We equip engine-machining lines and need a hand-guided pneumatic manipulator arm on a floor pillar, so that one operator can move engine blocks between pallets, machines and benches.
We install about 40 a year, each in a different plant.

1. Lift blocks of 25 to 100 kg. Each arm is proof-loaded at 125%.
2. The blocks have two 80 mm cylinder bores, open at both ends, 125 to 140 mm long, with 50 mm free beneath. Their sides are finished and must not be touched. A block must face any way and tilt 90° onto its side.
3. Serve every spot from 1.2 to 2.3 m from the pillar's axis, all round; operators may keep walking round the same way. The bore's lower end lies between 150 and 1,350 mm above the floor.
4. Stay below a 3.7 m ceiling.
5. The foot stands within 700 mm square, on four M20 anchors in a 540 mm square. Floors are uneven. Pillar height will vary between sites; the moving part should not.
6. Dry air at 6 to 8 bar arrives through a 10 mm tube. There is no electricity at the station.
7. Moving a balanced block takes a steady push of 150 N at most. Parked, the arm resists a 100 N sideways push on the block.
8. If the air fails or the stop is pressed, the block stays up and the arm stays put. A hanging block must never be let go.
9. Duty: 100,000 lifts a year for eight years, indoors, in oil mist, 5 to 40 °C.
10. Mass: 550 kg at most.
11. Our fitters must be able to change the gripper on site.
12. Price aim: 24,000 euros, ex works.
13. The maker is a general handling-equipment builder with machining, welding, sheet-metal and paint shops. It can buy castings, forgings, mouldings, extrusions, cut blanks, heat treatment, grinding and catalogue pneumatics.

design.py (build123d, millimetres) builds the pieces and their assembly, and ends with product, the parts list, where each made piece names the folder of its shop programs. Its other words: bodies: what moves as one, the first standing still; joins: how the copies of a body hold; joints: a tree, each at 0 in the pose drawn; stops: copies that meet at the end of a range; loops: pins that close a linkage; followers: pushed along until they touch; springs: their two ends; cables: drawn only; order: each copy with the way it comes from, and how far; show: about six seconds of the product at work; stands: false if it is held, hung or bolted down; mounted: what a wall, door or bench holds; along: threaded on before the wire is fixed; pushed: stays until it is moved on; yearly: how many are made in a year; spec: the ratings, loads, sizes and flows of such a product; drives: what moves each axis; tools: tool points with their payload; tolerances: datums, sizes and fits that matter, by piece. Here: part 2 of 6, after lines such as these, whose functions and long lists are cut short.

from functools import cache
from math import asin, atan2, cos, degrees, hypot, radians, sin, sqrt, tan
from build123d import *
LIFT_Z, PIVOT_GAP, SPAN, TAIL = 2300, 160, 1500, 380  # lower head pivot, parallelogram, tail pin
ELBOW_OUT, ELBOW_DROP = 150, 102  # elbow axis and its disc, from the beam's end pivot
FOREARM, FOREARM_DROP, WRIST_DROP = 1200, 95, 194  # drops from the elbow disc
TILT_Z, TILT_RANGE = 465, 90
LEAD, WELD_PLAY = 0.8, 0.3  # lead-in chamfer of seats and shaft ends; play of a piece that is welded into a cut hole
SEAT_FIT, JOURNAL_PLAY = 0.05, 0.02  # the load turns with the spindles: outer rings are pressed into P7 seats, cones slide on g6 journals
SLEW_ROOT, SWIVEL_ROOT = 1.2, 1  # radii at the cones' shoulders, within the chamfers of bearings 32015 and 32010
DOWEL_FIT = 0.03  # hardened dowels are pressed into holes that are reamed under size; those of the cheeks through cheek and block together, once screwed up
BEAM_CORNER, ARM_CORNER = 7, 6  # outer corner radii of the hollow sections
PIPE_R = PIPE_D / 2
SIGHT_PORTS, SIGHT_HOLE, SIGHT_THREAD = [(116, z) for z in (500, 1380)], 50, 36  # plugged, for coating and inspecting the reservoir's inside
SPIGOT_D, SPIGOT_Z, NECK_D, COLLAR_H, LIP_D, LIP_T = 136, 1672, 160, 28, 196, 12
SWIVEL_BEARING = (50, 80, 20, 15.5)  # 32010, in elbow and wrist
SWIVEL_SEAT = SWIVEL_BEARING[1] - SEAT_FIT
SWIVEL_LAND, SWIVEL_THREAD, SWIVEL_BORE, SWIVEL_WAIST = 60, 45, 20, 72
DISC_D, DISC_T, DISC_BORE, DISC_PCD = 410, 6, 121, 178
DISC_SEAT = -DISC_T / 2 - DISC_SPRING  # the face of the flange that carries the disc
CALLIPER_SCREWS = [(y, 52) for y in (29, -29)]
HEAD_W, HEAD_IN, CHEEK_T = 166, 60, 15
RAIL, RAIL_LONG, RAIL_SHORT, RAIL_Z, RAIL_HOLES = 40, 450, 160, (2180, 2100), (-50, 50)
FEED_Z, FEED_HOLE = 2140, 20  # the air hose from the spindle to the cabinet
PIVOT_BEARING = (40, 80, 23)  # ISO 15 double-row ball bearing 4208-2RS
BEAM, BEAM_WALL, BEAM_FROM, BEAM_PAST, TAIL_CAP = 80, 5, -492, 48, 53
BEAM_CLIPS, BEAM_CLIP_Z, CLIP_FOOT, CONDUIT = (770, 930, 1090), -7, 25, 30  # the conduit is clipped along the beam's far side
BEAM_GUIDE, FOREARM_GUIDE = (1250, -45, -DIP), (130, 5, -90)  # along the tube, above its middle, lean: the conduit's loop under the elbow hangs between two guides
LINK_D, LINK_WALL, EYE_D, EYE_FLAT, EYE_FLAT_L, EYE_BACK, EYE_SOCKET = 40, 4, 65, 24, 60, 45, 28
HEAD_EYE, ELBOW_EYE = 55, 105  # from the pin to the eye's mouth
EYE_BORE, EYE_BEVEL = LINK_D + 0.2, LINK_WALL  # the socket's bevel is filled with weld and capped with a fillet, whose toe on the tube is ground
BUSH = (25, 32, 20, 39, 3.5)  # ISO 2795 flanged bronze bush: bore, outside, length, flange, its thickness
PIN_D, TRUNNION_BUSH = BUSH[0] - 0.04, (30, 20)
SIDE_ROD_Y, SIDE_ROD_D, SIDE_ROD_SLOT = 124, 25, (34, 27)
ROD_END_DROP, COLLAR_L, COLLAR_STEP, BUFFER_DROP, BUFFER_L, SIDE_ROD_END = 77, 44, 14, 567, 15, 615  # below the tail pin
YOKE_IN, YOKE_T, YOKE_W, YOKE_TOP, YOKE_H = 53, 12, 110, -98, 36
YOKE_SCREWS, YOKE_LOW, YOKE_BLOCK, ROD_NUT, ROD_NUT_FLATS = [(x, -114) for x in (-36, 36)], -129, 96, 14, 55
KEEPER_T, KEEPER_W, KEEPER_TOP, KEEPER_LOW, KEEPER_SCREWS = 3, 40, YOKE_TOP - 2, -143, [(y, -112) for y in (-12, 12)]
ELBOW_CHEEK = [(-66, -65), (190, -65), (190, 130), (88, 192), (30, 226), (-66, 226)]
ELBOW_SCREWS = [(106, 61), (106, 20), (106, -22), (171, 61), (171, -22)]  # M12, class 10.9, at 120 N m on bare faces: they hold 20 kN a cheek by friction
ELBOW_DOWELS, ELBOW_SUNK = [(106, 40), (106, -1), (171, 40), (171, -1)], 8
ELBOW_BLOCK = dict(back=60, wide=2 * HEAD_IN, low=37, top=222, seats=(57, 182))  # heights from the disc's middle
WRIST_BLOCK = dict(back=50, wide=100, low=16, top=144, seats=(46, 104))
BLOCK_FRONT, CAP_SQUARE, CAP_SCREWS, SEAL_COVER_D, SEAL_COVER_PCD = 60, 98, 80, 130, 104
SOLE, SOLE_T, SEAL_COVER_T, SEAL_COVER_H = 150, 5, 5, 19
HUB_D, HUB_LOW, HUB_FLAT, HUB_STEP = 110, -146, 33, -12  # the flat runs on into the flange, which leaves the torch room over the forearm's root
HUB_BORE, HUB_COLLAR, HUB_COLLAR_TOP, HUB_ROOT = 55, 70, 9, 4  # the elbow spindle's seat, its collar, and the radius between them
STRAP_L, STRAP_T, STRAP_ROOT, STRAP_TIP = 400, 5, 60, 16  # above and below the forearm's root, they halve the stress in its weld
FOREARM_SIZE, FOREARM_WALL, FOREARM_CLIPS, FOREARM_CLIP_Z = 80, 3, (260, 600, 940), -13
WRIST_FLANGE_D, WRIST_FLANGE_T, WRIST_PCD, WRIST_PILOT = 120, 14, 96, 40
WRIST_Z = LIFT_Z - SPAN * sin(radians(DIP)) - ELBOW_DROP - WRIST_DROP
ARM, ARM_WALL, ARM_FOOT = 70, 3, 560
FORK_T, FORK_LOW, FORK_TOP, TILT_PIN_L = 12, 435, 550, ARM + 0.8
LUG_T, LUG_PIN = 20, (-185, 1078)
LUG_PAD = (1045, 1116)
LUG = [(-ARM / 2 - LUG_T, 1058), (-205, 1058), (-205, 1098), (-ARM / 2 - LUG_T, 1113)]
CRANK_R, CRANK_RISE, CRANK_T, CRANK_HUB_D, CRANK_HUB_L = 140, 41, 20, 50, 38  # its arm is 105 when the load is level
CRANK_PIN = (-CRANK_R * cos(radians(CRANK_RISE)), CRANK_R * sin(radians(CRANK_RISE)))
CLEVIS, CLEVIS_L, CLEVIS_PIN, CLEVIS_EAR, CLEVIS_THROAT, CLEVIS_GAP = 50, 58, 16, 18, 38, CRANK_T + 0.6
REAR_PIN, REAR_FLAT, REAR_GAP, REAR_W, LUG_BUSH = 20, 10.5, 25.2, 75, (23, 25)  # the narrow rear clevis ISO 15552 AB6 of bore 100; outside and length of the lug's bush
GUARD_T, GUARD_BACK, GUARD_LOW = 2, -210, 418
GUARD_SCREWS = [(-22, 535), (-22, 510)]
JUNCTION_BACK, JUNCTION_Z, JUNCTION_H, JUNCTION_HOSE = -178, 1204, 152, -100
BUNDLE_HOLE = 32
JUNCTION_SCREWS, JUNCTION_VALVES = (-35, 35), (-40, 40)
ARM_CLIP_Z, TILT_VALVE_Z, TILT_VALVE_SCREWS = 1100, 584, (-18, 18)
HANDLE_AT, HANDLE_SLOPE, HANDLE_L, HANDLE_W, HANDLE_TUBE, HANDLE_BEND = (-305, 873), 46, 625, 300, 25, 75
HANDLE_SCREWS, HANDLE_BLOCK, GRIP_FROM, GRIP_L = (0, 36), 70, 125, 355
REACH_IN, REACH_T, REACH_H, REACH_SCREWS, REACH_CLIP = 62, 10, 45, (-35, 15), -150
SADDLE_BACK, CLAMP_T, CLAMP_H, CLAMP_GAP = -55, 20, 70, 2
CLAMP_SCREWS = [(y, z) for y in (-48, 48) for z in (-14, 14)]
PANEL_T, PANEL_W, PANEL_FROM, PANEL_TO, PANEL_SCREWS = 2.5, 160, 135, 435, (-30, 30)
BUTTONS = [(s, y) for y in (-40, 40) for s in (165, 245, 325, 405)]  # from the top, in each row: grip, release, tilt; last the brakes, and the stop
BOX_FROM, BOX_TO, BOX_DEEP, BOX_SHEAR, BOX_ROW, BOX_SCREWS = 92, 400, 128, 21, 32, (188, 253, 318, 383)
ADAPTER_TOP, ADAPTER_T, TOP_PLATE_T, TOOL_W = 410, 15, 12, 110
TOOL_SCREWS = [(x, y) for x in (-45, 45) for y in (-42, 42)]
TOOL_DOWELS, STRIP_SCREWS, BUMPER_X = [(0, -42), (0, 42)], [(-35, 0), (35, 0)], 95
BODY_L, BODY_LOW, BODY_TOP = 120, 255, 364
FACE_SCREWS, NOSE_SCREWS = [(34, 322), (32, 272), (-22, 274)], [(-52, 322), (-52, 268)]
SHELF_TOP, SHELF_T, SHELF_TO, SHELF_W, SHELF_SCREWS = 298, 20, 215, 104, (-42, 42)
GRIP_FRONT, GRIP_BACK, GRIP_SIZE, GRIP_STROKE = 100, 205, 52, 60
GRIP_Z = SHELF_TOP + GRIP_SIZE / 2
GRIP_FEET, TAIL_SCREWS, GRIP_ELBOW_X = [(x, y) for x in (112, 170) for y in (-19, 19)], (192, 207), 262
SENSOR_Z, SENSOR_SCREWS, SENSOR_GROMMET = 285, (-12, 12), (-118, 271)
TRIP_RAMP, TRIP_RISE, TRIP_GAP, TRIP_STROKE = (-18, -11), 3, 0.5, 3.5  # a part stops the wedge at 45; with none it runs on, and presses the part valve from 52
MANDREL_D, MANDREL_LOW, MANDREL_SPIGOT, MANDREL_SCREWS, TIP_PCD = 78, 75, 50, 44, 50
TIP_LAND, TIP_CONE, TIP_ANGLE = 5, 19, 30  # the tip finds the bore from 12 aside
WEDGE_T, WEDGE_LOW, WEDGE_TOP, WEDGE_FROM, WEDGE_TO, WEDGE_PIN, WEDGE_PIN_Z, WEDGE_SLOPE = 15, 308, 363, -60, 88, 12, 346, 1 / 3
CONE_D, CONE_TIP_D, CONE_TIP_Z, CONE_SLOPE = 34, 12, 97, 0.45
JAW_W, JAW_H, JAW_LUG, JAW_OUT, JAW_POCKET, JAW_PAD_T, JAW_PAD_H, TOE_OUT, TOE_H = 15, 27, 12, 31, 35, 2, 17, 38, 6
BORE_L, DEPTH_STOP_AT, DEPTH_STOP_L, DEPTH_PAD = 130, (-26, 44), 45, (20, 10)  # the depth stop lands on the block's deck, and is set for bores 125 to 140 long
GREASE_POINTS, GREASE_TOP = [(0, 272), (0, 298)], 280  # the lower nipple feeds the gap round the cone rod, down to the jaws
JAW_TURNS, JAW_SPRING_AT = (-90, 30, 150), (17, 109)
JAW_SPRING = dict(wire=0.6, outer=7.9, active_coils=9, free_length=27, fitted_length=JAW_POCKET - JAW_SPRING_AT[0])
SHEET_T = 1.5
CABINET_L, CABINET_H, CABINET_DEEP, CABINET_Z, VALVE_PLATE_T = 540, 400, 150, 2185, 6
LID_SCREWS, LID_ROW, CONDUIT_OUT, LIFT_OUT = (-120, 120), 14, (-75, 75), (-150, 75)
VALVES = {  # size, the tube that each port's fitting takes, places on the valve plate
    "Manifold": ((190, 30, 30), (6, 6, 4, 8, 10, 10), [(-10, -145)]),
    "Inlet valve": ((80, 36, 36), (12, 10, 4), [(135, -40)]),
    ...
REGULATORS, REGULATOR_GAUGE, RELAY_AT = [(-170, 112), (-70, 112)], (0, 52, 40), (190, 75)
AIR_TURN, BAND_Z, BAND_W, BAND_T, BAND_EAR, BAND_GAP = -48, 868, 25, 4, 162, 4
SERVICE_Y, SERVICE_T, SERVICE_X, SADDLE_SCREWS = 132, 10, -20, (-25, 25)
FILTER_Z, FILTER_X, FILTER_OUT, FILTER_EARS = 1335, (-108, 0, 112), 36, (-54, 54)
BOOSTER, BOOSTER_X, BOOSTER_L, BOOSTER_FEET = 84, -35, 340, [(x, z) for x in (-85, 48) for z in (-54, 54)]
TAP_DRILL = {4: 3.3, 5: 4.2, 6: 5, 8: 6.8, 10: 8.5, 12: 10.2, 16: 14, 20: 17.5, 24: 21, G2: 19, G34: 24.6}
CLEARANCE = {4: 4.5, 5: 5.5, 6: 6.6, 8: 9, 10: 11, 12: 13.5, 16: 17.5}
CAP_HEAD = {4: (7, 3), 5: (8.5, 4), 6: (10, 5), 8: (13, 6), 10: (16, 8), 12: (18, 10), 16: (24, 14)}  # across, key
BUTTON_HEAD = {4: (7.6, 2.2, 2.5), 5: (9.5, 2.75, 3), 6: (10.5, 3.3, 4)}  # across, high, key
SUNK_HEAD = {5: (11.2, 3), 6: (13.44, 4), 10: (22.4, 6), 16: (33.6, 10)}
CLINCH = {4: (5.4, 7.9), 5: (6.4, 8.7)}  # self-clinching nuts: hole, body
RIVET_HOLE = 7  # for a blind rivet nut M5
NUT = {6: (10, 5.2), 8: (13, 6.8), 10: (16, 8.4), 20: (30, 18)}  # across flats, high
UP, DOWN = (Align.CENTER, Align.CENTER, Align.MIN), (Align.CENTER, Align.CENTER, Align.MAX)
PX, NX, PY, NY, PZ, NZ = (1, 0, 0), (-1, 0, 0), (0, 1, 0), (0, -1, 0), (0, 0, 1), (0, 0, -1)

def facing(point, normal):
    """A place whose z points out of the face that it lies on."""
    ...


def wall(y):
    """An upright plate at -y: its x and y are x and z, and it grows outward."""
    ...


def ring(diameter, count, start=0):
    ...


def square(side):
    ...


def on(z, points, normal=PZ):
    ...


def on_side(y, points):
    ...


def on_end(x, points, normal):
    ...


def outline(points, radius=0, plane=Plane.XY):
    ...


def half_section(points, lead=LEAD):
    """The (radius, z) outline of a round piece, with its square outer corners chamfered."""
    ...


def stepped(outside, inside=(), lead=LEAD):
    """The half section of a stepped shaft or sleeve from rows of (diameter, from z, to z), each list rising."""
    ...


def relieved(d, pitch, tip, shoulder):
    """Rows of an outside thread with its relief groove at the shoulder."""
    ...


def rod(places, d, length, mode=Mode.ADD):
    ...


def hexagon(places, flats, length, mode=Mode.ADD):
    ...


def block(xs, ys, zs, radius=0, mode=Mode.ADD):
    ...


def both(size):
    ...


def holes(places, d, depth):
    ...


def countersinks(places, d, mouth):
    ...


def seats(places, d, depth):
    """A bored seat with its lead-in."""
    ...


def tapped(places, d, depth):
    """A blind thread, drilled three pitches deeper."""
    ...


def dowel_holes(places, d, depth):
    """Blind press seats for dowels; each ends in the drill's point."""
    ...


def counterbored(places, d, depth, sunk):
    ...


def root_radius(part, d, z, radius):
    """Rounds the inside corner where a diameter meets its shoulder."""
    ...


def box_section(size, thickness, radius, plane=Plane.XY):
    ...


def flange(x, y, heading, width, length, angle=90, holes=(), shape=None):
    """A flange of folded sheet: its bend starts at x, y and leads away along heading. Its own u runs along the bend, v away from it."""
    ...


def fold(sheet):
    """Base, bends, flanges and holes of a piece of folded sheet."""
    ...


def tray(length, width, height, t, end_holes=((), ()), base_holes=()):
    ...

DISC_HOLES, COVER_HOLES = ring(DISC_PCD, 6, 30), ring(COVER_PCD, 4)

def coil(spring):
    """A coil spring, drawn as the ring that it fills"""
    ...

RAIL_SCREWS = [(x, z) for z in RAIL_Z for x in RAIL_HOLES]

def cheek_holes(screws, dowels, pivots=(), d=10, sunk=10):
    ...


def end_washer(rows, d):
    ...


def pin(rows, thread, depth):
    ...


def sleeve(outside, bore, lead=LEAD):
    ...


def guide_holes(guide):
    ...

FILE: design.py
def make_tail_cap():
    h = BEAM / 2
    with BuildPart() as part:
        extrude(outline([(0, -h), (0, h), (-6, h), (-22, 18), (-TAIL_CAP + 9, 9), (-TAIL_CAP, -h)]), h, both=True)
        fillet(part.edges().filter_by(Axis.Z).sort_by_distance((-22, 18, 0))[0], 25)
    return part.part


def make_link():
    start, end = HEAD_EYE - EYE_SOCKET, SPAN - ELBOW_EYE + EYE_SOCKET
    with BuildPart() as part:
        revolve(stepped([(LINK_D, start, end)], [(LINK_D - 2 * LINK_WALL, start, end)], lead=0), Axis.Z)
    return part.part


def link_eye(mouth, lock_screw):
    """The link lies along z and the pin along y."""
    with BuildPart() as part:
        revolve(stepped([(EYE_D, -EYE_BACK, mouth)], lead=2), Axis.Z)
        holes([Pos(0, 0, mouth)], EYE_BORE, EYE_SOCKET)
        countersinks([Pos(0, 0, mouth)], EYE_BORE, EYE_BORE + 2 * EYE_BEVEL)
        for ys in ((EYE_FLAT, EYE_D), (-EYE_D, -EYE_FLAT)):
            block(both(2 * EYE_D), ys, both(EYE_FLAT_L), mode=Mode.SUBTRACT)
        holes([facing((0, -EYE_FLAT, 0), NY)], PIVOT_BEARING[0], 2 * EYE_FLAT)
        if lock_screw:
            holes([facing((0, 0, -EYE_BACK), NZ)], 24, EYE_BACK)
    return part.part


def make_head_eye():
    return link_eye(HEAD_EYE, True)


def make_elbow_eye():
    return link_eye(ELBOW_EYE, False)


# ================================================================ yoke and lift limiter: z = 0 at the tail pin
def make_yoke_block():
    with BuildPart() as part:
        block(both(YOKE_BLOCK), (-YOKE_IN, YOKE_IN), (YOKE_TOP - YOKE_H, YOKE_TOP))
        holes([Pos(0, 0, YOKE_TOP)], 36, YOKE_H)  # M36x2, the lift cylinder's piston rod
        for y in (-YOKE_IN, YOKE_IN):
            tapped(on_side(y, YOKE_SCREWS), 10, 21)
        tapped(on_end(-YOKE_BLOCK / 2, KEEPER_SCREWS, NX), 6, 12)
    return part.part


KEEPER_BEND = KEEPER_LOW + 2 * KEEPER_T
KEEPER = dict(t=KEEPER_T, base=[(-KEEPER_W / 2, KEEPER_BEND), (KEEPER_W / 2, KEEPER_BEND), (KEEPER_W / 2, KEEPER_TOP), (-KEEPER_W / 2, KEEPER_TOP)],
              holes=[(*p, CLEARANCE[6]) for p in KEEPER_SCREWS], flanges=[flange(0, KEEPER_BEND, -90, KEEPER_W, (YOKE_BLOCK - ROD_NUT_FLATS) / 2 - KEEPER_T - 0.5)])


def make_nut_keeper():
    """Its foot lies against a flat of the piston rod's nut."""
    with BuildPart() as part:
        fold(KEEPER)
    return part.part


def make_yoke_plate():
    w = YOKE_W / 2
    with BuildPart() as part:
        extrude(outline([(-w, YOKE_LOW), (w, YOKE_LOW), (w, 14), (w - 16, 30), (16 - w, 30), (-w, 14)], 4), YOKE_T, dir=PZ)
        holes([Pos(0, 0, YOKE_T)], BUSH[0], YOKE_T)
        holes(on(YOKE_T, YOKE_SCREWS), CLEARANCE[10], YOKE_T)
    return part.part


ROD_END_IN, ROD_END_OUT = SIDE_ROD_Y - 8, SIDE_ROD_Y + 8


def make_tail_pin():
    """Its end screws clamp the rod ends to its shoulders, and leave spacers and yoke free."""
    shoulder, end = ROD_END_IN, ROD_END_OUT - 0.5
    return pin([(19.97, -end, -shoulder), (PIN_D, -shoulder, shoulder), (19.97, shoulder, end)], 10, 20)


def make_yoke_spacer():
    start = YOKE_IN + YOKE_T
    return sleeve([(44, start, start + 12), (32, ROD_END_IN - 12, ROD_END_IN - 0.5)], BUSH[0] + 0.2)


def make_rod_end_washer():
    return end_washer([(32, 0, 7)], 10)


def make_tilt_washer():
    return end_washer([(50, 0, 7)], 10)


SIDE_ROD_TOP, SIDE_ROD_SHOULDERS = 30 - ROD_END_DROP, (-BUFFER_DROP, 6 - ROD_END_DROP - COLLAR_L)


def make_side_rod():
    low, high = SIDE_ROD_SHOULDERS
    with BuildPart() as part:
        revolve(stepped([*relieved(20, 1.5, -SIDE_ROD_END, low), (SIDE_ROD_D, low, high), *relieved(20, 1.5, SIDE_ROD_TOP, high)]), Axis.Z)
    return part.part


def make_stop_collar():
    """Locks the rod end, and backs the buffer at the top of the lift."""
    with BuildPart() as part:
        revolve(stepped([(42, 0, COLLAR_L)], [(SIDE_ROD_D + 1, 0, COLLAR_STEP), (20, COLLAR_STEP, COLLAR_L)]), Axis.Z)
    return part.part


# ================================================================ elbow, forearm and wrist
def make_elbow_cheek(side=1):
    def handed(points):
        return [(side * x, z) for x, z in points]

    with BuildPart() as part:
        extrude(outline(handed(ELBOW_CHEEK), 12), CHEEK_T, dir=PZ)
        cheek_holes(handed(ELBOW_SCREWS), handed(ELBOW_DOWELS), (0, PIVOT_GAP), 12, ELBOW_SUNK)
    return part.part


def make_far_elbow_cheek():
    return make_elbow_cheek(-1)


def swivel_block(back, wide, low, top, seats_at):
    """A bearing block, with the two cups' seats and the threads of its cap and calliper."""
    block((-back, BLOCK_FRONT), both(wide), (low, top))
    holes([Pos(0, 0, top)], SWIVEL_WAIST, top - low)
    seats([facing((0, 0, low), NZ)], SWIVEL_SEAT, seats_at[0] - low)
    seats([Pos(0, 0, top)], SWIVEL_SEAT, top - seats_at[1])
    tapped(on(top, square(CAP_SCREWS)), 5, 10)
    tapped(on_end(BLOCK_FRONT, CALLIPER_SCREWS, PX), 8, 14)


def make_elbow_block():
    def from_disc(points):
        return [(x - ELBOW_OUT, z + ELBOW_DROP) for x, z in points]

    with BuildPart() as part:
        swivel_block(*ELBOW_BLOCK.values())
        for y in (-HEAD_IN, HEAD_IN):
            tapped(on_side(y, from_disc(ELBOW_SCREWS)), 12, 21)
            dowel_holes(on_side(y, from_disc(ELBOW_DOWELS)), 8, 14)
        tapped(on(ELBOW_BLOCK["low"], ring(SEAL_COVER_PCD, 4), NZ), 6, 12)
    return part.part


def make_wrist_block():
    with BuildPart() as part:
        swivel_block(*WRIST_BLOCK.values())
    return part.part


def make_swivel_cap():
    with BuildPart() as part:
        block(both(CAP_SQUARE), both(CAP_SQUARE), (0, 2), 8)
        holes(on(2, square(CAP_SCREWS)), CLEARANCE[5], 2)
    return part.part


def make_elbow_sole():
    """Closes the elbow from below, under block and cheeks."""
    with BuildPart() as part:
        block(both(SOLE), both(SOLE), (0, SOLE_T), 4)
        holes([Pos(0, 0, SOLE_T)], SWIVEL_WAIST + 4, SOLE_T)
        holes(on(SOLE_T, ring(SEAL_COVER_PCD, 4)), CLEARANCE[6], SOLE_T)
    return part.part


def make_seal_cover():
    """Drawn upside down, z = 0 against the elbow's sole."""
    t, high = SEAL_COVER_T, SEAL_COVER_H
    with BuildPart() as part:
        revolve(stepped([(SEAL_COVER_D, 0, t), (92, t, high)], [(SWIVEL_WAIST + 4, 0, high - 10), (SWIVEL_BEARING[1], high - 10, high)]), Axis.Z)
        holes(on(t, ring(SEAL_COVER_PCD, 4)), CLEARANCE[6], t)
    return part.part


def journal(seats_at):
    """Rows of a swivel's spindle, from the lower cone to the end of the locknut's thread."""
    d, width, (low, high) = SWIVEL_BEARING[0] - JOURNAL_PLAY, SWIVEL_BEARING[2], seats_at
    return [(d, low - width, low + 4), (d - 1, low + 6, high - 6), (d, high - 4, high + width - 2), *relieved(SWIVEL_THREAD, 1.5, high + width + 15, high + width - 2)]


def make_elbow_spindle():
    """Of quenched and tempered bar."""
    shaft, seat = journal(ELBOW_BLOCK["seats"]), HUB_BORE + 0.06
    rows = [*relieved(SWIVEL_THREAD, 1.5, HUB_LOW - 15, HUB_LOW + 2), (seat, HUB_LOW + 2, -DISC_T / 2), (HUB_COLLAR, -DISC_T / 2, HUB_COLLAR_TOP),
            (SWIVEL_LAND, HUB_COLLAR_TOP, shaft[0][1]), *shaft]
    with BuildPart() as part:
        revolve(stepped(rows, [(SWIVEL_BORE, rows[0][1], rows[-1][2])]), Axis.Z)
        root_radius(part, seat, -DISC_T / 2, HUB_ROOT)
        root_radius(part, SWIVEL_LAND, HUB_COLLAR_TOP, HUB_ROOT)
        root_radius(part, *shaft[0][:2], SWIVEL_ROOT)
    return part.part


WRIST_HOLES, WRIST_FLANGE_TOP = ring(WRIST_PCD, 6), DISC_SEAT + WRIST_FLANGE_T


def make_wrist_spindle():
    shaft = journal(WRIST_BLOCK["seats"])
    rows = [(WRIST_PILOT - 0.1, DISC_SEAT - 9, DISC_SEAT), (WRIST_FLANGE_D, DISC_SEAT, WRIST_FLANGE_TOP), (SWIVEL_LAND, WRIST_FLANGE_TOP, shaft[0][1]), *shaft]
    with BuildPart() as part:
        revolve(stepped(rows, [(SWIVEL_BORE, rows[0][1], rows[-1][2])]), Axis.Z)
        root_radius(part, *shaft[0][:2], SWIVEL_ROOT)
        counterbored(on(WRIST_FLANGE_TOP, WRIST_HOLES), 8, WRIST_FLANGE_T, 8)
    return part.part


def make_elbow_hub():
    with BuildPart() as part:
        revolve(stepped([(HUB_D, HUB_LOW, -DISC_T / 2)], [(HUB_BORE, HUB_LOW, -DISC_T / 2)]), Axis.Z)
        countersinks([Pos(0, 0, -DISC_T / 2)], HUB_BORE, HUB_BORE + 2 * HUB_ROOT)
        block((HUB_FLAT, HUB_D), both(HUB_D), (HUB_LOW, HUB_STEP), mode=Mode.SUBTRACT)
    return part.part


def disc_flange(bore):
    Cylinder(LIP_D / 2, LIP_T, align=UP)
    holes([Pos(0, 0, LIP_T)], bore, LIP_T)
    holes(on(LIP_T, DISC_HOLES), CLEARANCE[8], LIP_T)


def make_hub_flange():
    with BuildPart() as part:
        disc_flange(HUB_D + WELD_PLAY)
    return part.part


def make_forearm():
    with BuildPart() as part:
        extrude(box_section(FOREARM_SIZE, FOREARM_WALL, BEAM_CORNER, Plane.YZ.offset(HUB_FLAT)), FOREARM - WRIST_BLOCK["back"] - HUB_FLAT)
        holes(on_side(FOREARM_SIZE / 2, [(x, FOREARM_CLIP_Z) for x in FOREARM_CLIPS] + guide_holes(FOREARM_GUIDE)), RIVET_HOLE, FOREARM_WALL)
        holes([facing((FOREARM / 2, 0, -FOREARM_SIZE / 2), NZ)], 4.2, FOREARM_WALL)  # vent
    return part.part


def make_forearm_strap():
    half = [(0, STRAP_ROOT / 2), (STRAP_L / 4, STRAP_ROOT / 2), (STRAP_L, STRAP_TIP / 2)]
    with BuildPart() as part:
        extrude(outline(half + [(x, -y) for x, y in half[::-1]]), STRAP_T, dir=PZ)
        fillet(part.edges().filter_by(Axis.Z).group_by(Axis.X)[-1], STRAP_TIP / 2 - 2)
    return part.part


# ================================================================ drop arm and tilt
ARM_TOP = WRIST_Z + DISC_SEAT - LIP_T
ARM_NUTS = on_side(ARM / 2, [(0, JUNCTION_Z + z) for z in JUNCTION_SCREWS] + [(x, TILT_VALVE_Z) for x in TILT_VALVE_SCREWS]) + on_side(-ARM / 2, [(0, ARM_CLIP_Z + CLIP_FOOT)])


def make_arm_flange():
    with BuildPart() as part:
        disc_flange(WRIST_PILOT)
        holes(on(LIP_T, WRIST_HOLES), 8, LIP_T)
    return part.part


def make_drop_arm():
    with BuildPart() as part:
        extrude(box_section(ARM, ARM_WALL, ARM_CORNER, Plane.XY.offset(ARM_FOOT)), ARM_TOP - ARM_FOOT)
        holes(ARM_NUTS, RIVET_HOLE, ARM_WALL)
    return part.part


def make_arm_foot():
    with BuildPart() as part:
        block(both(ARM), both(ARM), (0, ARM_FOOT - FORK_TOP), 2)
    return part.part

def make_fork_plate():
    with BuildPart() as part:
        block(both(ARM), (FORK_LOW, FORK_TOP), (0, FORK_T), 2)
        holes([Pos(0, TILT_Z, FORK_T)], BUSH[0], FORK_T)
        holes(on(FORK_T, GUARD_SCREWS), 5, FORK_T)
    return part.part


def make_lug_pad():
    """Leads the lug's load into the drop arm's side walls."""
    with BuildPart() as part:
        block(both(ARM), LUG_PAD, (0, LUG_T), 2)
    return part.part


def make_cylinder_lug():
    with BuildPart() as part:
        extrude(outline(LUG, 2), LUG_T, dir=PZ)
        holes(on(LUG_T, [LUG_PIN]), LUG_BUSH[0], LUG_T)
    return part.part


def make_crank():
    foot, (x, z) = ADAPTER_TOP - TILT_Z, CRANK_PIN
    with BuildPart() as part:
        extrude(outline([(-60, foot), (38, foot), (38, 16), (16, 38), (-70, 38), (x + 16, z + 23), (x - 14, z + 23), (x - 27, z)]), CRANK_T, dir=PZ)
        fillet(part.edges().filter_by(Axis.Z).filter_by(lambda e: e.center().Y > 0), 12)
        holes([Pos(0, 0, CRANK_T)], CRANK_HUB_D, CRANK_T)
        holes(on(CRANK_T, [CRANK_PIN]), CLEVIS_PIN + 2, CRANK_T)
    return part.part


def make_crank_hub():
    return sleeve([(CRANK_HUB_D - WELD_PLAY, *both(CRANK_HUB_L))], BUSH[1])


def make_tilt_pin():
    """Longer than the fork is wide: its washers seat on it, and don't draw the fork shut."""
    return pin([(PIN_D, *both(TILT_PIN_L))], 10, 20)


CLEVIS_CORNER = 6.2


def make_clevis():
    """z = 0 on the crank pin."""
    with BuildPart() as part:
        block(both(CLEVIS), both(CLEVIS), (-CLEVIS_EAR, CLEVIS_L))
        with BuildSketch(Plane.YZ):
            RectangleRounded(CLEVIS_GAP, 2 * CLEVIS_THROAT, CLEVIS_CORNER)
        extrude(amount=CLEVIS, both=True, mode=Mode.SUBTRACT)
        holes([wall(CLEVIS / 2)], CLEVIS_PIN, CLEVIS)
        holes([Pos(0, 0, CLEVIS_L)], 20, CLEVIS_L - CLEVIS_EAR)  # M20x1.5, the piston rod of an ISO 15552 cylinder of bore 100
    return part.part


def headed_pin(d, grip, groove_d, groove_w):
    """With the groove for its clip."""
    groove = grip + 0.2
    with BuildPart() as part:
        revolve(stepped([(d + 6, -4, 0), (d - 0.05, 0, groove), (groove_d, groove, groove + groove_w), (d - 0.05, groove + groove_w, groove + 5)], lead=0.3), Axis.Z)
    return part.part


def make_clevis_pin():
    return headed_pin(CLEVIS_PIN, CLEVIS, 12, 1.4)


def guard_outline(back):
    return [(back, GUARD_LOW), (-88, GUARD_LOW), (-30, 470), (-12, 495), (-12, ARM_FOOT), (back, ARM_FOOT)]


GUARD = dict(t=GUARD_T, base=[(-x, z) for x, z in guard_outline(GUARD_BACK + 2 * GUARD_T)], holes=[(-x, z, CLEARANCE[5]) for x, z in GUARD_SCREWS],
             flanges=[flange(-GUARD_BACK - 2 * GUARD_T, (GUARD_LOW + ARM_FOOT) / 2, 0, ARM_FOOT - GUARD_LOW, ARM - GUARD_T - 0.3)])


def make_tilt_guard():
    with BuildPart() as part:
        fold(GUARD)
    return part.part


def make_rear_guard():
    with BuildPart() as part:
        extrude(outline(guard_outline(GUARD_BACK), 2), GUARD_T, dir=PZ)
        holes(on(GUARD_T, GUARD_SCREWS), CLEARANCE[5], GUARD_T)
    return part.part


TOOL_VALVE, TOOL_VALVE_X, JUNCTION_ROW = (90, 24, 30), -105, -5
TOOL_VALVE_SCREWS = [(TOOL_VALVE_X + x, y) for y in JUNCTION_VALVES for x in both(TOOL_VALVE[0] - 14)]


def junction_sheets():
    """The grey base of the valve box, and its yellow cover."""
    t, back, front, z = PANEL_T, JUNCTION_BACK + 2 * PANEL_T, -ARM / 2 - 2, JUNCTION_H / 2 - 2 * PANEL_T
    deep, middle = ARM - t - 5, (back + front) / 2
    base = dict(t=t, base=[(back, -z), (front, -z), (front, -50), (20, -50), (20, 50), (front, 50), (front, z), (back, z)],
                holes=[(0, y, CLEARANCE[5]) for y in JUNCTION_SCREWS] + [(*p, CLINCH[4][0]) for p in TOOL_VALVE_SCREWS] + [(TOOL_VALVE_X, 0, BUNDLE_HOLE)],
                flanges=[flange(back, 0, 180, 2 * z, deep, holes=[(u, ARM / 2 - t - JUNCTION_ROW, CLINCH[5][0]) for u in both(100)]), flange(middle, z, 90, front - back, deep),
                         flange(middle, -z, -90, front - back, deep)])
    t, z = GUARD_T, JUNCTION_H / 2 - 4
    back = -JUNCTION_BACK - t
    cover = dict(t=t, base=[(ARM / 2 + 1, -z), (back, -z), (back, z), (ARM / 2 + 1, z)], holes=[(-JUNCTION_HOSE, 0, 20)],
                 flanges=[flange(back, 0, 0, 2 * z, 40, holes=[(u, ARM / 2 - 2 * t + JUNCTION_ROW, CLEARANCE[5]) for u in both(100)])])
    return base, cover


JUNCTION_BASE, JUNCTION_COVER = junction_sheets()


def make_junction_base():
    with BuildPart() as part:
        fold(JUNCTION_BASE)
    return part.part


def make_junction_cover():
    with BuildPart() as part:
        fold(JUNCTION_COVER)
    return part.part


# ================================================================ handle
SADDLE_GAP, SADDLE_CORNER = ARM + 0.2, ARM_CORNER - 0.5


def make_handle_saddle():
    with BuildPart() as part:
        block((SADDLE_BACK, ARM / 2 - CLAMP_GAP), (-REACH_IN, REACH_IN), both(REACH_H))
        block((-ARM / 2, ARM), both(SADDLE_GAP), both(REACH_H), SADDLE_CORNER, mode=Mode.SUBTRACT)
        tapped(on_end(ARM / 2 - CLAMP_GAP, CLAMP_SCREWS, PX), 8, 20)
        for y in (-REACH_IN, REACH_IN):
            tapped(on_side(y, [(x, 0) for x in REACH_SCREWS]), 8, 17)
    return part.part


def make_handle_clamp():
    with BuildPart() as part:
        block((-REACH_IN - REACH_T, REACH_IN + REACH_T), both(CLAMP_H), (0, CLAMP_T), 4)
        holes(on(CLAMP_T, CLAMP_SCREWS), CLEARANCE[8], CLAMP_T)
    return part.part


REACH_CLIP_Z = 15


def make_handle_arm():
    def down(s, side=0):
        a = radians(HANDLE_SLOPE)
        return HANDLE_AT[0] - s * cos(a) - side * sin(a), -s * sin(a) + side * cos(a)

    h, knee = REACH_H / 2, REACH_H / 2 * tan(radians(HANDLE_SLOPE / 2))
    with BuildPart() as part:
        extrude(outline([(26, -h), (26, h), down(-knee, h), down(52, h), down(52, -h), down(knee, -h)], 4), REACH_T, dir=PZ)
        holes(on(REACH_T, [down(s) for s in HANDLE_SCREWS] + [(x, 0) for x in REACH_SCREWS]), CLEARANCE[8], REACH_T)
        holes([Pos(REACH_CLIP, REACH_CLIP_Z, REACH_T)], 5, REACH_T)
    return part.part


HANDLE_MID, HANDLE_LEG, HANDLE_END = sum(HANDLE_SCREWS) / 2, (HANDLE_W - HANDLE_TUBE) / 2, HANDLE_L - HANDLE_TUBE / 2
HANDLE_TOP, HANDLE_SPACER = HANDLE_MID - HANDLE_BLOCK / 2, HANDLE_W / 2 - HANDLE_TUBE - REACH_IN - REACH_T


def make_handle_block():
    with BuildPart() as part:
        block((HANDLE_TOP, HANDLE_TOP + HANDLE_BLOCK), (-REACH_IN, REACH_IN), both(HANDLE_TUBE))
        for y in (-REACH_IN, REACH_IN):
            tapped(on_side(y, [(s, 0) for s in HANDLE_SCREWS]), 8, 22)
        tapped(on(HANDLE_TUBE / 2, [(HANDLE_MID, y) for y in PANEL_SCREWS]), 6, 15)
    return part.part


def make_handle_spacer():
    with BuildPart() as part:
        block((HANDLE_TOP, HANDLE_TOP + HANDLE_BLOCK), both(HANDLE_SPACER), both(HANDLE_TUBE))
        holes(on_side(HANDLE_SPACER / 2, [(s, 0) for s in HANDLE_SCREWS]), CLEARANCE[8], HANDLE_SPACER)
    return part.part


HANDLE_WALL, HANDLE_CORNER, CRUSH_D = 2, 3, 13
HANDLE_NUTS = on(HANDLE_TUBE / 2, [(HANDLE_END, y) for y in PANEL_SCREWS])


def make_crush_tube():
    """Takes a screw's squeeze through the handle's hollow leg"""
    return sleeve([(CRUSH_D, -HANDLE_TUBE, 0)], CLEARANCE[8], lead=0)


def make_handle_frame():
    with BuildPart() as part:
        with BuildLine() as path:
            FilletPolyline((HANDLE_TOP, -HANDLE_LEG), (HANDLE_END, -HANDLE_LEG), (HANDLE_END, HANDLE_LEG), (HANDLE_TOP, HANDLE_LEG), radius=HANDLE_BEND)
        sweep(box_section(HANDLE_TUBE, HANDLE_WALL, HANDLE_CORNER, Plane.YZ.shift_origin((0, -HANDLE_LEG, 0)).offset(HANDLE_TOP)), path.line)
        for y in both(HANDLE_W):
            holes(on_side(y, [(s, 0) for s in HANDLE_SCREWS]), CRUSH_D + 0.5, HANDLE_TUBE)
        holes(HANDLE_NUTS, RIVET_HOLE, HANDLE_WALL)
    return part.part


PANEL_TOP = HANDLE_TUBE / 2 + PANEL_T


def handle_sheets():
    """The button panel, drawn upside down, and the red box under it."""
    t, y, middle = PANEL_T, PANEL_W / 2 - 2 * PANEL_T, (PANEL_FROM + PANEL_TO) / 2
    half = [(HANDLE_TOP + 8, 58), (PANEL_FROM - 25, 58), (PANEL_FROM, y), (PANEL_TO, y), (PANEL_TO + 40, 45), (HANDLE_L - 1, 45)]
    row = PANEL_TOP + BOX_ROW - 2 * t
    panel = dict(t=t, base=half + [(s, -w) for s, w in half[::-1]],
                 holes=[(s, w, 22.5) for s, w in BUTTONS] + [(s, w, CLEARANCE[d]) for s, d in ((HANDLE_MID, 6), (HANDLE_END, 5)) for w in PANEL_SCREWS],
                 flanges=[flange(middle, k * y, k * 90, PANEL_TO - PANEL_FROM, row + 10, holes=[(k * (s - middle), row, CLINCH[5][0]) for s in BOX_SCREWS]) for k in (1, -1)])
    t, middle, w = SHEET_T, (BOX_FROM + BOX_TO) / 2, (BOX_TO - BOX_FROM) / 2
    y, high = PANEL_W / 2 - t, BOX_DEEP - 18 - 2 * t
    lean = high * tan(radians(BOX_SHEAR))
    sides = [flange(middle, k * y, k * 90, 2 * w, high, holes=[(k * (s - middle), BOX_DEEP - BOX_ROW - 2 * t, CLEARANCE[5]) for s in BOX_SCREWS],
                    shape=[(w, 0), (w + k * lean, high), (-w + k * lean, high), (-w, 0)]) for k in (1, -1)]
    ends = [flange(BOX_FROM, 0, 180, 2 * y - 4, 30, 90 + BOX_SHEAR), flange(BOX_TO, 0, 0, 2 * y - 4, high + 4, 90 - BOX_SHEAR)]
    base = [(BOX_FROM, -y), (BOX_TO, -y), (BOX_TO, y), (BOX_FROM, y)]
    return panel, dict(t=t, base=base, holes=[], flanges=sides + ends)


BUTTON_PANEL, BUTTON_BOX = handle_sheets()


def make_button_panel():
    with BuildPart() as part:
        fold(BUTTON_PANEL)
    return part.part


def make_button_box():
    with BuildPart() as part:
        fold(BUTTON_BOX)
    return part.part


# ================================================================ gripper
TOP_PLATE_Z = ADAPTER_TOP - ADAPTER_T - TOP_PLATE_T
SHELF_Z, MANDREL_SEAT = SHELF_TOP - SHELF_T / 2, BODY_LOW + 24
WEDGE_WAY, WEDGE_FLOOR, MANDREL_BORE = WEDGE_T + 0.2, WEDGE_LOW - 0.1, CONE_D + 1


def make_adapter():
    with BuildPart() as part:
        block(both(BODY_L + 6), both(TOOL_W), (0, ADAPTER_T), 4)
        counterbored(on(ADAPTER_T, TOOL_SCREWS), 10, ADAPTER_T, 10)
        holes(on(ADAPTER_T, TOOL_DOWELS), 8, ADAPTER_T)
    return part.part


def make_top_plate():
    with BuildPart() as part:
        block((-BODY_L / 2 - 3, BUMPER_X + 14), both(TOOL_W), (0, TOP_PLATE_T), 4)
        holes(on(TOP_PLATE_T, TOOL_SCREWS), CLEARANCE[10], TOP_PLATE_T)
        holes(on(TOP_PLATE_T, TOOL_DOWELS), 8, TOP_PLATE_T)
        holes(on(TOP_PLATE_T, [(BUMPER_X, 0)]), 6, TOP_PLATE_T)
        counterbored(on(TOP_PLATE_T, STRIP_SCREWS), 6, TOP_PLATE_T, 7)
    return part.part


def make_tool_post():
    return sleeve([(20, BODY_TOP, TOP_PLATE_Z)], CLEARANCE[10])


def make_thrust_strip():
    """Bronze: the wedge slides along it as it presses the cone down."""
    with BuildPart() as part:
        block(both(BODY_L - 10), both(WEDGE_T), (WEDGE_TOP + 0.1, TOP_PLATE_Z))
        tapped(on(TOP_PLATE_Z, STRIP_SCREWS), 6, 13)
    return part.part


def make_gripper_body():
    with BuildPart() as part:
        block(both(BODY_L), both(TOOL_W), (BODY_LOW, BODY_TOP))
        block(both(BODY_L), both(WEDGE_WAY), (WEDGE_FLOOR, BODY_TOP), mode=Mode.SUBTRACT)
        under = [facing((0, 0, BODY_LOW), NZ)]
        holes(under, CONE_D, BODY_TOP - BODY_LOW)
        holes(under, MANDREL_BORE, GREASE_TOP - BODY_LOW)
        seats(under, MANDREL_SPIGOT, 7)
        tapped(on(BODY_LOW, [DEPTH_STOP_AT], NZ), 8, 22)
        counterbored(on(BODY_TOP, square(MANDREL_SCREWS)), 8, BODY_TOP - BODY_LOW, BODY_TOP - MANDREL_SEAT)
        tapped(on(BODY_TOP, TOOL_SCREWS), 10, 22)
        holes(on_end(-BODY_L / 2, [(y, SHELF_Z) for y in SHELF_SCREWS], NX), CLEARANCE[8], BODY_L)
        tapped(on_end(-BODY_L / 2, [(y, SENSOR_Z) for y in SENSOR_SCREWS], NX), 4, 12)
        tapped(on_side(-TOOL_W / 2, FACE_SCREWS + NOSE_SCREWS) + on_side(TOOL_W / 2, NOSE_SCREWS), 5, 12)
        holes(on_side(TOOL_W / 2, GREASE_POINTS), 6, 8)
        holes(on_side(TOOL_W / 2, GREASE_POINTS), TAP_DRILL[6], TOOL_W / 2 - 12)
    return part.part


NOSE_EDGE = -44


def make_face_plate():
    x, z = BODY_L / 2, BODY_LOW
    with BuildPart() as part:
        extrude(outline([(NOSE_EDGE + 1, z - 2), (x - 22, z - 2), (x - 22, z + 5), (x, z + 9), (x, BODY_TOP), (NOSE_EDGE + 1, BODY_TOP)], 1), GUARD_T, dir=PZ)
        holes(on(GUARD_T, FACE_SCREWS), CLEARANCE[5], GUARD_T)
    return part.part


def make_shelf():
    with BuildPart() as part:
        block((BODY_L / 2, SHELF_TO), both(SHELF_W), (SHELF_TOP - SHELF_T, SHELF_TOP))
        tapped(on_end(BODY_L / 2, [(y, SHELF_Z) for y in SHELF_SCREWS], NX), 8, 22)
        holes(on(SHELF_TOP, GRIP_FEET), CLEARANCE[6], SHELF_T)
        for y in both(SHELF_W):
            tapped(on_side(y, [(x, SHELF_Z) for x in TAIL_SCREWS]), 5, 12)
    return part.part


WEDGE_FALL = GRIP_STROKE * WEDGE_SLOPE
WEDGE_SLOT_AT, WEDGE_SLOT_TURN = (GRIP_STROKE / 2, WEDGE_PIN_Z - WEDGE_FALL / 2), -degrees(atan2(WEDGE_FALL, GRIP_STROKE))
WEDGE_SLOT = (hypot(GRIP_STROKE, WEDGE_FALL) + WEDGE_PIN + 2, WEDGE_PIN + 0.1)


def make_wedge():
    with BuildPart() as part:
        nose = WEDGE_LOW + TRIP_RISE
        extrude(outline([(WEDGE_FROM, nose), (TRIP_RAMP[0], nose), (TRIP_RAMP[1], WEDGE_LOW), (WEDGE_TO, WEDGE_LOW), (WEDGE_TO, WEDGE_TOP), (WEDGE_FROM, WEDGE_TOP)]), WEDGE_T, dir=PZ)
        fillet(part.edges().filter_by(Axis.Z).sort_by_distance((TRIP_RAMP[0], nose, WEDGE_T / 2))[0], 8)
        with BuildSketch():
            with Locations(WEDGE_SLOT_AT):
                SlotOverall(*WEDGE_SLOT, rotation=WEDGE_SLOT_TURN)
        extrude(amount=WEDGE_T, mode=Mode.SUBTRACT)
        tapped([facing((WEDGE_TO, GRIP_Z, WEDGE_T / 2), PX)], 10, 13)
    return part.part


CONE_TOP, CONE_FORK, CONE_ROD_D = WEDGE_PIN_Z + 13, WEDGE_T + 0.4, CONE_D - 0.08
CONE_SHOULDER = CONE_TIP_Z + (CONE_ROD_D - CONE_TIP_D) / 2 / CONE_SLOPE


def make_cone_rod():
    """Its fork stays soft; the bore of the gripper body shuts the pin in at both ends."""
    with BuildPart() as part:
        revolve(stepped([(CONE_TIP_D, CONE_TIP_Z, CONE_TIP_Z), (CONE_ROD_D, CONE_SHOULDER, CONE_TOP)]), Axis.Z)
        with BuildSketch(Plane.YZ):
            SlotCenterPoint((0, CONE_TOP), (0, WEDGE_LOW), CONE_FORK)
        extrude(amount=CONE_D, both=True, mode=Mode.SUBTRACT)
        holes([facing((0, -CONE_D / 2, WEDGE_PIN_Z), NY)], WEDGE_PIN - DOWEL_FIT, CONE_D)
    return part.part


TIP_HOLES, TIP_SEAT, JAW_SLOT, JAW_CORNER = ring(TIP_PCD, 3, 90), 10, JAW_W + 0.1, 4.2


def make_mandrel():
    with BuildPart() as part:
        revolve(stepped([(MANDREL_D, MANDREL_LOW, BODY_LOW), (MANDREL_SPIGOT - 0.06, BODY_LOW, BODY_LOW + 6)], [(MANDREL_BORE, MANDREL_LOW, BODY_LOW + 6)]), Axis.Z)
        for reach, high in ((MANDREL_D, JAW_H), (JAW_POCKET, JAW_H + JAW_LUG)):
            with BuildSketch(Plane.XY.offset(MANDREL_LOW)):
                with PolarLocations(reach / 2, 3, JAW_TURNS[0]):
                    RectangleRounded(reach, JAW_SLOT, JAW_CORNER)
            extrude(amount=high, mode=Mode.SUBTRACT)
        tapped(on(BODY_LOW, square(MANDREL_SCREWS)), 8, 18)
        tapped(on(MANDREL_LOW, TIP_HOLES, NZ), 6, 17)
    return part.part


def make_mandrel_tip():
    """Drawn upside down, z = 0 against the mandrel: it leads into the bore, closes the jaws' slots and carries the jaws."""
    top = TIP_LAND + TIP_CONE
    with BuildPart() as part:
        revolve(stepped([(MANDREL_D, 0, TIP_LAND), (MANDREL_D - 2 * TIP_CONE * tan(radians(TIP_ANGLE)), top, top)], lead=0), Axis.Z)
        counterbored(on(top, TIP_HOLES), 6, top, top - TIP_SEAT)
    return part.part


def make_jaw():
    def flank(z):
        return CONE_TIP_D / 2 + (z - CONE_TIP_Z) * CONE_SLOPE, z

    low, high, top, lug = MANDREL_LOW + 0.05, MANDREL_LOW + JAW_H - 0.05, MANDREL_LOW + JAW_H + JAW_LUG - 0.1, JAW_SPRING_AT[0]
    toe, heel = MANDREL_LOW + TOE_H, flank(CONE_TIP_Z - 2)
    with BuildPart() as part:
        extrude(outline([(heel[0], low), (TOE_OUT, low), (TOE_OUT, toe - 1), (TOE_OUT - 1, toe), (JAW_OUT, toe), (JAW_OUT, high), (lug, high), (lug, top), flank(top), heel]), JAW_W, dir=PZ)
        fillet([part.edges().filter_by(Axis.Z).sort_by_distance((*corner, JAW_W / 2))[0] for corner in ((lug, high), (JAW_OUT, toe))], 3)
    return part.part


def make_jaw_pad():
    with BuildPart() as part:
        block(both(JAW_W - 2), both(JAW_PAD_H), (0, JAW_PAD_T), 3)
    return part.part


def make_jaw_spring():
    return coil(JAW_SPRING)


NOSE_BACK, NOSE_LOW, TAIL_COVER_TOP, TAIL_COVER = -152, 238, 345, (208, 318)


def gripper_sheets():
    """The red cover over the wedge's nose, drawn on its end wall, and that over the check valve, drawn on its top."""
    t = SHEET_T
    y, top, deep = TOOL_W / 2 - t, BODY_TOP + 2 - 2 * t, NOSE_EDGE - NOSE_BACK - 2 * t
    middle = (NOSE_LOW + top) / 2
    sides = [flange(k * y, middle, 90 - k * 90, top - NOSE_LOW, deep, holes=[(k * (middle - z), x - NOSE_BACK - 2 * t, CLEARANCE[5]) for x, z in NOSE_SCREWS]) for k in (1, -1)]
    sides[0]["holes"].append((middle - SENSOR_GROMMET[1], SENSOR_GROMMET[0] - NOSE_BACK - 2 * t, 20))
    nose = dict(t=t, base=[(-y, NOSE_LOW), (y, NOSE_LOW), (y, top), (-y, top)], holes=[], flanges=[*sides, flange(0, top, 90, 2 * y, deep - 18)])
    y, start, end, deep = SHELF_W / 2 - t, TAIL_COVER[0], TAIL_COVER[1] - 2 * t, 80
    middle, w = (start + end) / 2, (end - start) / 2
    sides = [flange(middle, k * y, k * 90, 2 * w, deep, holes=[(k * (x - middle), TAIL_COVER_TOP - SHELF_Z - 2 * t, CLEARANCE[5]) for x in TAIL_SCREWS],
                    shape=[(k * u, v) for u, v in [(w, 0), (w, deep), (-w - 25, deep), (-w - 25, 28), (-w, 28), (-w, 0)][::k]]) for k in (1, -1)]
    tail = dict(t=t, base=[(start, -y), (end, -y), (end, y), (start, y)], holes=[(GRIP_ELBOW_X, 0, 28)], flanges=[*sides, flange(end, 0, 0, 2 * y, deep)])
    return nose, tail


NOSE_COVER, VALVE_COVER = gripper_sheets()


def make_nose_cover():
    with BuildPart() as part:
        fold(NOSE_COVER)
    return part.part


def make_valve_cover():
    with BuildPart() as part:
        fold(VALVE_COVER)
    return part.part


# ================================================================ cabinet and air preparation
def rail_section():
    """A 40 x 40 slotted aluminium profile."""
    with BuildSketch() as sketch:
        Rectangle(RAIL, RAIL)
        with PolarLocations(RAIL / 2 - 2, 4):
            Rectangle(4, 8, mode=Mode.SUBTRACT)
        with PolarLocations(RAIL / 2 - 7, 4):
            Rectangle(6, 16, mode=Mode.SUBTRACT)
    return sketch.sketch


def rail(length):
    with BuildPart() as part:
        extrude(rail_section(), length / 2, both=True)
        holes(on_side(RAIL / 2, [(0, z) for z in RAIL_HOLES]), CLEARANCE[8], RAIL)
    return part.part


RAIL_ENDS, RAIL_PEG = [facing((0, 0, z), (0, 0, z)) for z in both(RAIL_LONG)], 7


def make_long_rail():
    with BuildPart() as part:
        add(rail(RAIL_LONG))
        holes(RAIL_ENDS, RAIL_PEG, 14)
    return part.part


def make_short_rail():
    return rail(RAIL_SHORT)


CABINET_SCREWS = [(x, z - CABINET_Z) for x, z in RAIL_SCREWS]
CABINET_FEED = (0, FEED_Z - CABINET_Z)
CLINCH_HOLES = [(u, CABINET_DEEP - LID_ROW - 2 * SHEET_T, CLINCH[5][0]) for u in LID_SCREWS]
CABINET = tray(CABINET_L, CABINET_H, CABINET_DEEP - 4, SHEET_T, base_holes=[(*p, CLEARANCE[8]) for p in CABINET_SCREWS] + [(*CABINET_FEED, FEED_HOLE)],
               end_holes=(CLINCH_HOLES + [(-LIFT_OUT[0], LIFT_OUT[1] - 2 * SHEET_T, 25)], CLINCH_HOLES + [(CONDUIT_OUT[0], CONDUIT_OUT[1] - 2 * SHEET_T, 40)]))
LID = tray(CABINET_L + 2 * SHEET_T, CABINET_H + 2 * SHEET_T + 1, 25, SHEET_T, end_holes=[[(u, LID_ROW - 2 * SHEET_T, CLEARANCE[5]) for u in LID_SCREWS]] * 2)


def make_cabinet():
    with BuildPart() as part:
        fold(CABINET)
    return part.part


def make_cabinet_lid():
    with BuildPart() as part:
        fold(LID)
    return part.part


def valve_screws(name):
    size, _, places = VALVES[name]
    return [(x + u, y) for x, y in places for u in both(size[0] - 14)]


FOOT_SCREWS = [(x + u, y) for x, y in REGULATORS for u in both(70)] + [(RELAY_AT[0], RELAY_AT[1] + v) for v in both(100)]


def make_valve_plate():
    with BuildPart() as part:
        block(both(CABINET_L - 60), both(CABINET_H - 60), (0, VALVE_PLATE_T), 10)
        holes(on(VALVE_PLATE_T, CABINET_SCREWS), CLEARANCE[8], VALVE_PLATE_T)
        holes(on(VALVE_PLATE_T, [CABINET_FEED]), FEED_HOLE, VALVE_PLATE_T)
        holes(on(VALVE_PLATE_T, FOOT_SCREWS + [p for name in VALVES for p in valve_screws(name)]), 4, VALVE_PLATE_T)
    return part.part


BAND_BEND, BAND_BOLT = 6, 145
BAND_KNEE = asin((BAND_GAP / 2 + BAND_T + BAND_BEND) / (PIPE_R + BAND_T + BAND_BEND))  # where the hoop turns into its ears


def make_band():
    """Half of the clamp round the pillar."""
    hoop, knee = PIPE_R + BAND_T / 2, BAND_BEND + BAND_T / 2
    x, y = (hoop + knee) * cos(BAND_KNEE), (BAND_GAP + BAND_T) / 2
    u, v = hoop * cos(BAND_KNEE), hoop * sin(BAND_KNEE)
    with BuildPart() as part:
        with BuildLine() as path:
            Line((BAND_EAR, y), (x, y))
            RadiusArc((x, y), (u, v), knee)
            ThreePointArc((u, v), (0, hoop), (-u, v))
            RadiusArc((-u, v), (-x, y), knee)
            Line((-x, y), (-BAND_EAR, y))
        with BuildSketch(Plane.YZ.offset(BAND_EAR)):
            with Locations((y, 0)):
                Rectangle(BAND_T, BAND_W)
        sweep(path=path.line)
        holes([facing((k * BAND_BOLT, BAND_GAP / 2 + BAND_T, 0), PY) for k in (1, -1)], CLEARANCE[10], BAND_T)
    return part.part


SADDLE_T = 20


def make_service_saddle():
    with BuildPart() as part:
        with BuildSketch():
            with Locations((0, -SERVICE_Y + 20)):
                Rectangle(80, 40)
            Circle(PIPE_R + BAND_T, mode=Mode.SUBTRACT)
        extrude(amount=SADDLE_T)
        tapped(on_side(-SERVICE_Y, [(x, SADDLE_T / 2) for x in SADDLE_SCREWS]), 8, 12)
    return part.part


def make_service_plate():
    """Carries the booster at its foot and the filter group at its top."""
    half = [(82, BAND_Z - 68), (82, 1024), (34, 1024), (34, FILTER_Z + 15), (92, FILTER_Z + 15), (92, FILTER_Z + 42)]
    with BuildPart() as part:
        extrude(outline([(SERVICE_X + x, z) for x, z in half] + [(SERVICE_X - x, z) for x, z in half[::-1]], 6), SERVICE_T, dir=PZ)
        block((SERVICE_X - 46, SERVICE_X + 46), (935, 998), (0, SERVICE_T), 8, mode=Mode.SUBTRACT)
        holes(on(SERVICE_T, [(x, BAND_Z) for x in SADDLE_SCREWS]), CLEARANCE[8], SERVICE_T)
        holes(on(SERVICE_T, [(x, BAND_Z + z) for x, z in BOOSTER_FEET] + [(x, FILTER_Z + 32) for x in FILTER_EARS]), 6, SERVICE_T)
    return part.part

# ================================================================ bought: fasteners, bearings and seals
@cache
def make_screw(standard, d, length):
    with BuildPart() as part:
        rod([Pos(0, 0, -length)], d, length)
        if standard == "ISO4762":
            (head, key), top = CAP_HEAD[d], d
            rod([Pos()], head, d)
        elif standard == "ISO7380":
            head, top, key = BUTTON_HEAD[d]
            revolve(half_section([(0, 0), (head / 2, 0), (head / 2, top / 6), (0.38 * head, 0.65 * top), (head / 4, top), (0, top)], 0), Axis.Z)
        elif standard == "ISO10642":
            (head, key), top = SUNK_HEAD[d], 0
            Cone(d / 2, head / 2, (head - d) / 2, align=DOWN)
        elif standard == "ISO4026":
            key, top = d / 2, 0
        else:
            hexagon([Pos()], 1.5 * d, 0.625 * d)
            key = 0
        if key:
            hexagon([Pos(0, 0, top)], key, -0.4 * d, mode=Mode.SUBTRACT)
    return part.part


def make_nut(d, flats, high):
    with BuildPart() as part:
        hexagon([Pos()], flats, high)
        holes([Pos(0, 0, high)], d, high)
    return part.part


def make_lock_nut(d):
    """With its nylon insert."""
    flats, high = NUT[d]
    with BuildPart() as part:
        hexagon([Pos()], flats, high)
        rod([Pos()], 0.8 * flats, high + 0.3 * d)
        holes([Pos(0, 0, high + 0.3 * d)], d, high + 0.3 * d)
    return part.part


def make_ring(bore, outside, high, lead=0):
    with BuildPart() as part:
        revolve(stepped([(outside, 0, high)], [(bore, 0, high)], lead), Axis.Z)
    return part.part


def make_dowel(d, length):
    with BuildPart() as part:
        revolve(stepped([(d, 0, length)], lead=d / 10), Axis.Z)
    return part.part


def make_clinch_nut(d):
    with BuildPart() as part:
        revolve(stepped([(CLINCH[d][0], -0.9, 0), (CLINCH[d][1], 0, 2)], [(d, -0.9, 2)], lead=0), Axis.Z)
    return part.part


def make_rivet_nut():
    """Drawn without its flush head and the bulge that setting raises behind the wall"""
    with BuildPart() as part:
        revolve(stepped([(RIVET_HOLE, -11, 0)], [(5, -11, 0)], lead=0), Axis.Z)
    return part.part


def make_e_clip(groove, outside, thick):
    with BuildPart() as part:
        revolve(stepped([(outside, 0, thick)], [(groove, 0, thick)], lead=0), Axis.Z)
        block((0, outside), both(0.85 * groove), (0, thick), mode=Mode.SUBTRACT)
    return part.part


def make_rear_pin():
    """The flat on its head lies on a ledge of the cylinder's clevis, so that it turns in the lug's bush."""
    with BuildPart() as part:
        add(headed_pin(REAR_PIN, REAR_W, 15, 1.6))
        block(both(2 * REAR_PIN), (-REAR_PIN, -REAR_FLAT), (-4, 0), mode=Mode.SUBTRACT)
    return part.part


def make_sight_plug():
    with BuildPart() as part:
        revolve(stepped([(SIGHT_THREAD, -16, 0), (SIGHT_THREAD + 8, 0, 5)]), Axis.Z)
        hexagon([Pos(0, 0, 5)], 19, -10, mode=Mode.SUBTRACT)
    return part.part


def make_grease_nipple():
    with BuildPart() as part:
        revolve(stepped([(6, -5.5, 0), (4.5, 0, 6), (6.5, 7.5, 9), (4, 10.5, 10.5)], lead=0), Axis.Z)
        hexagon([Pos()], 7, 3)
    return part.part


def raceway(bearing):
    small = bearing[1] / 2 - 0.068 * bearing[1]
    return small, small + bearing[3] * tan(radians(13))


def make_cup(bearing):
    (small, large), r, cup = raceway(bearing), bearing[1] / 2, bearing[3]
    with BuildPart() as part:
        revolve(half_section([(small, 0), (r, 0), (r, cup), (large, cup)]), Axis.Z)
    return part.part
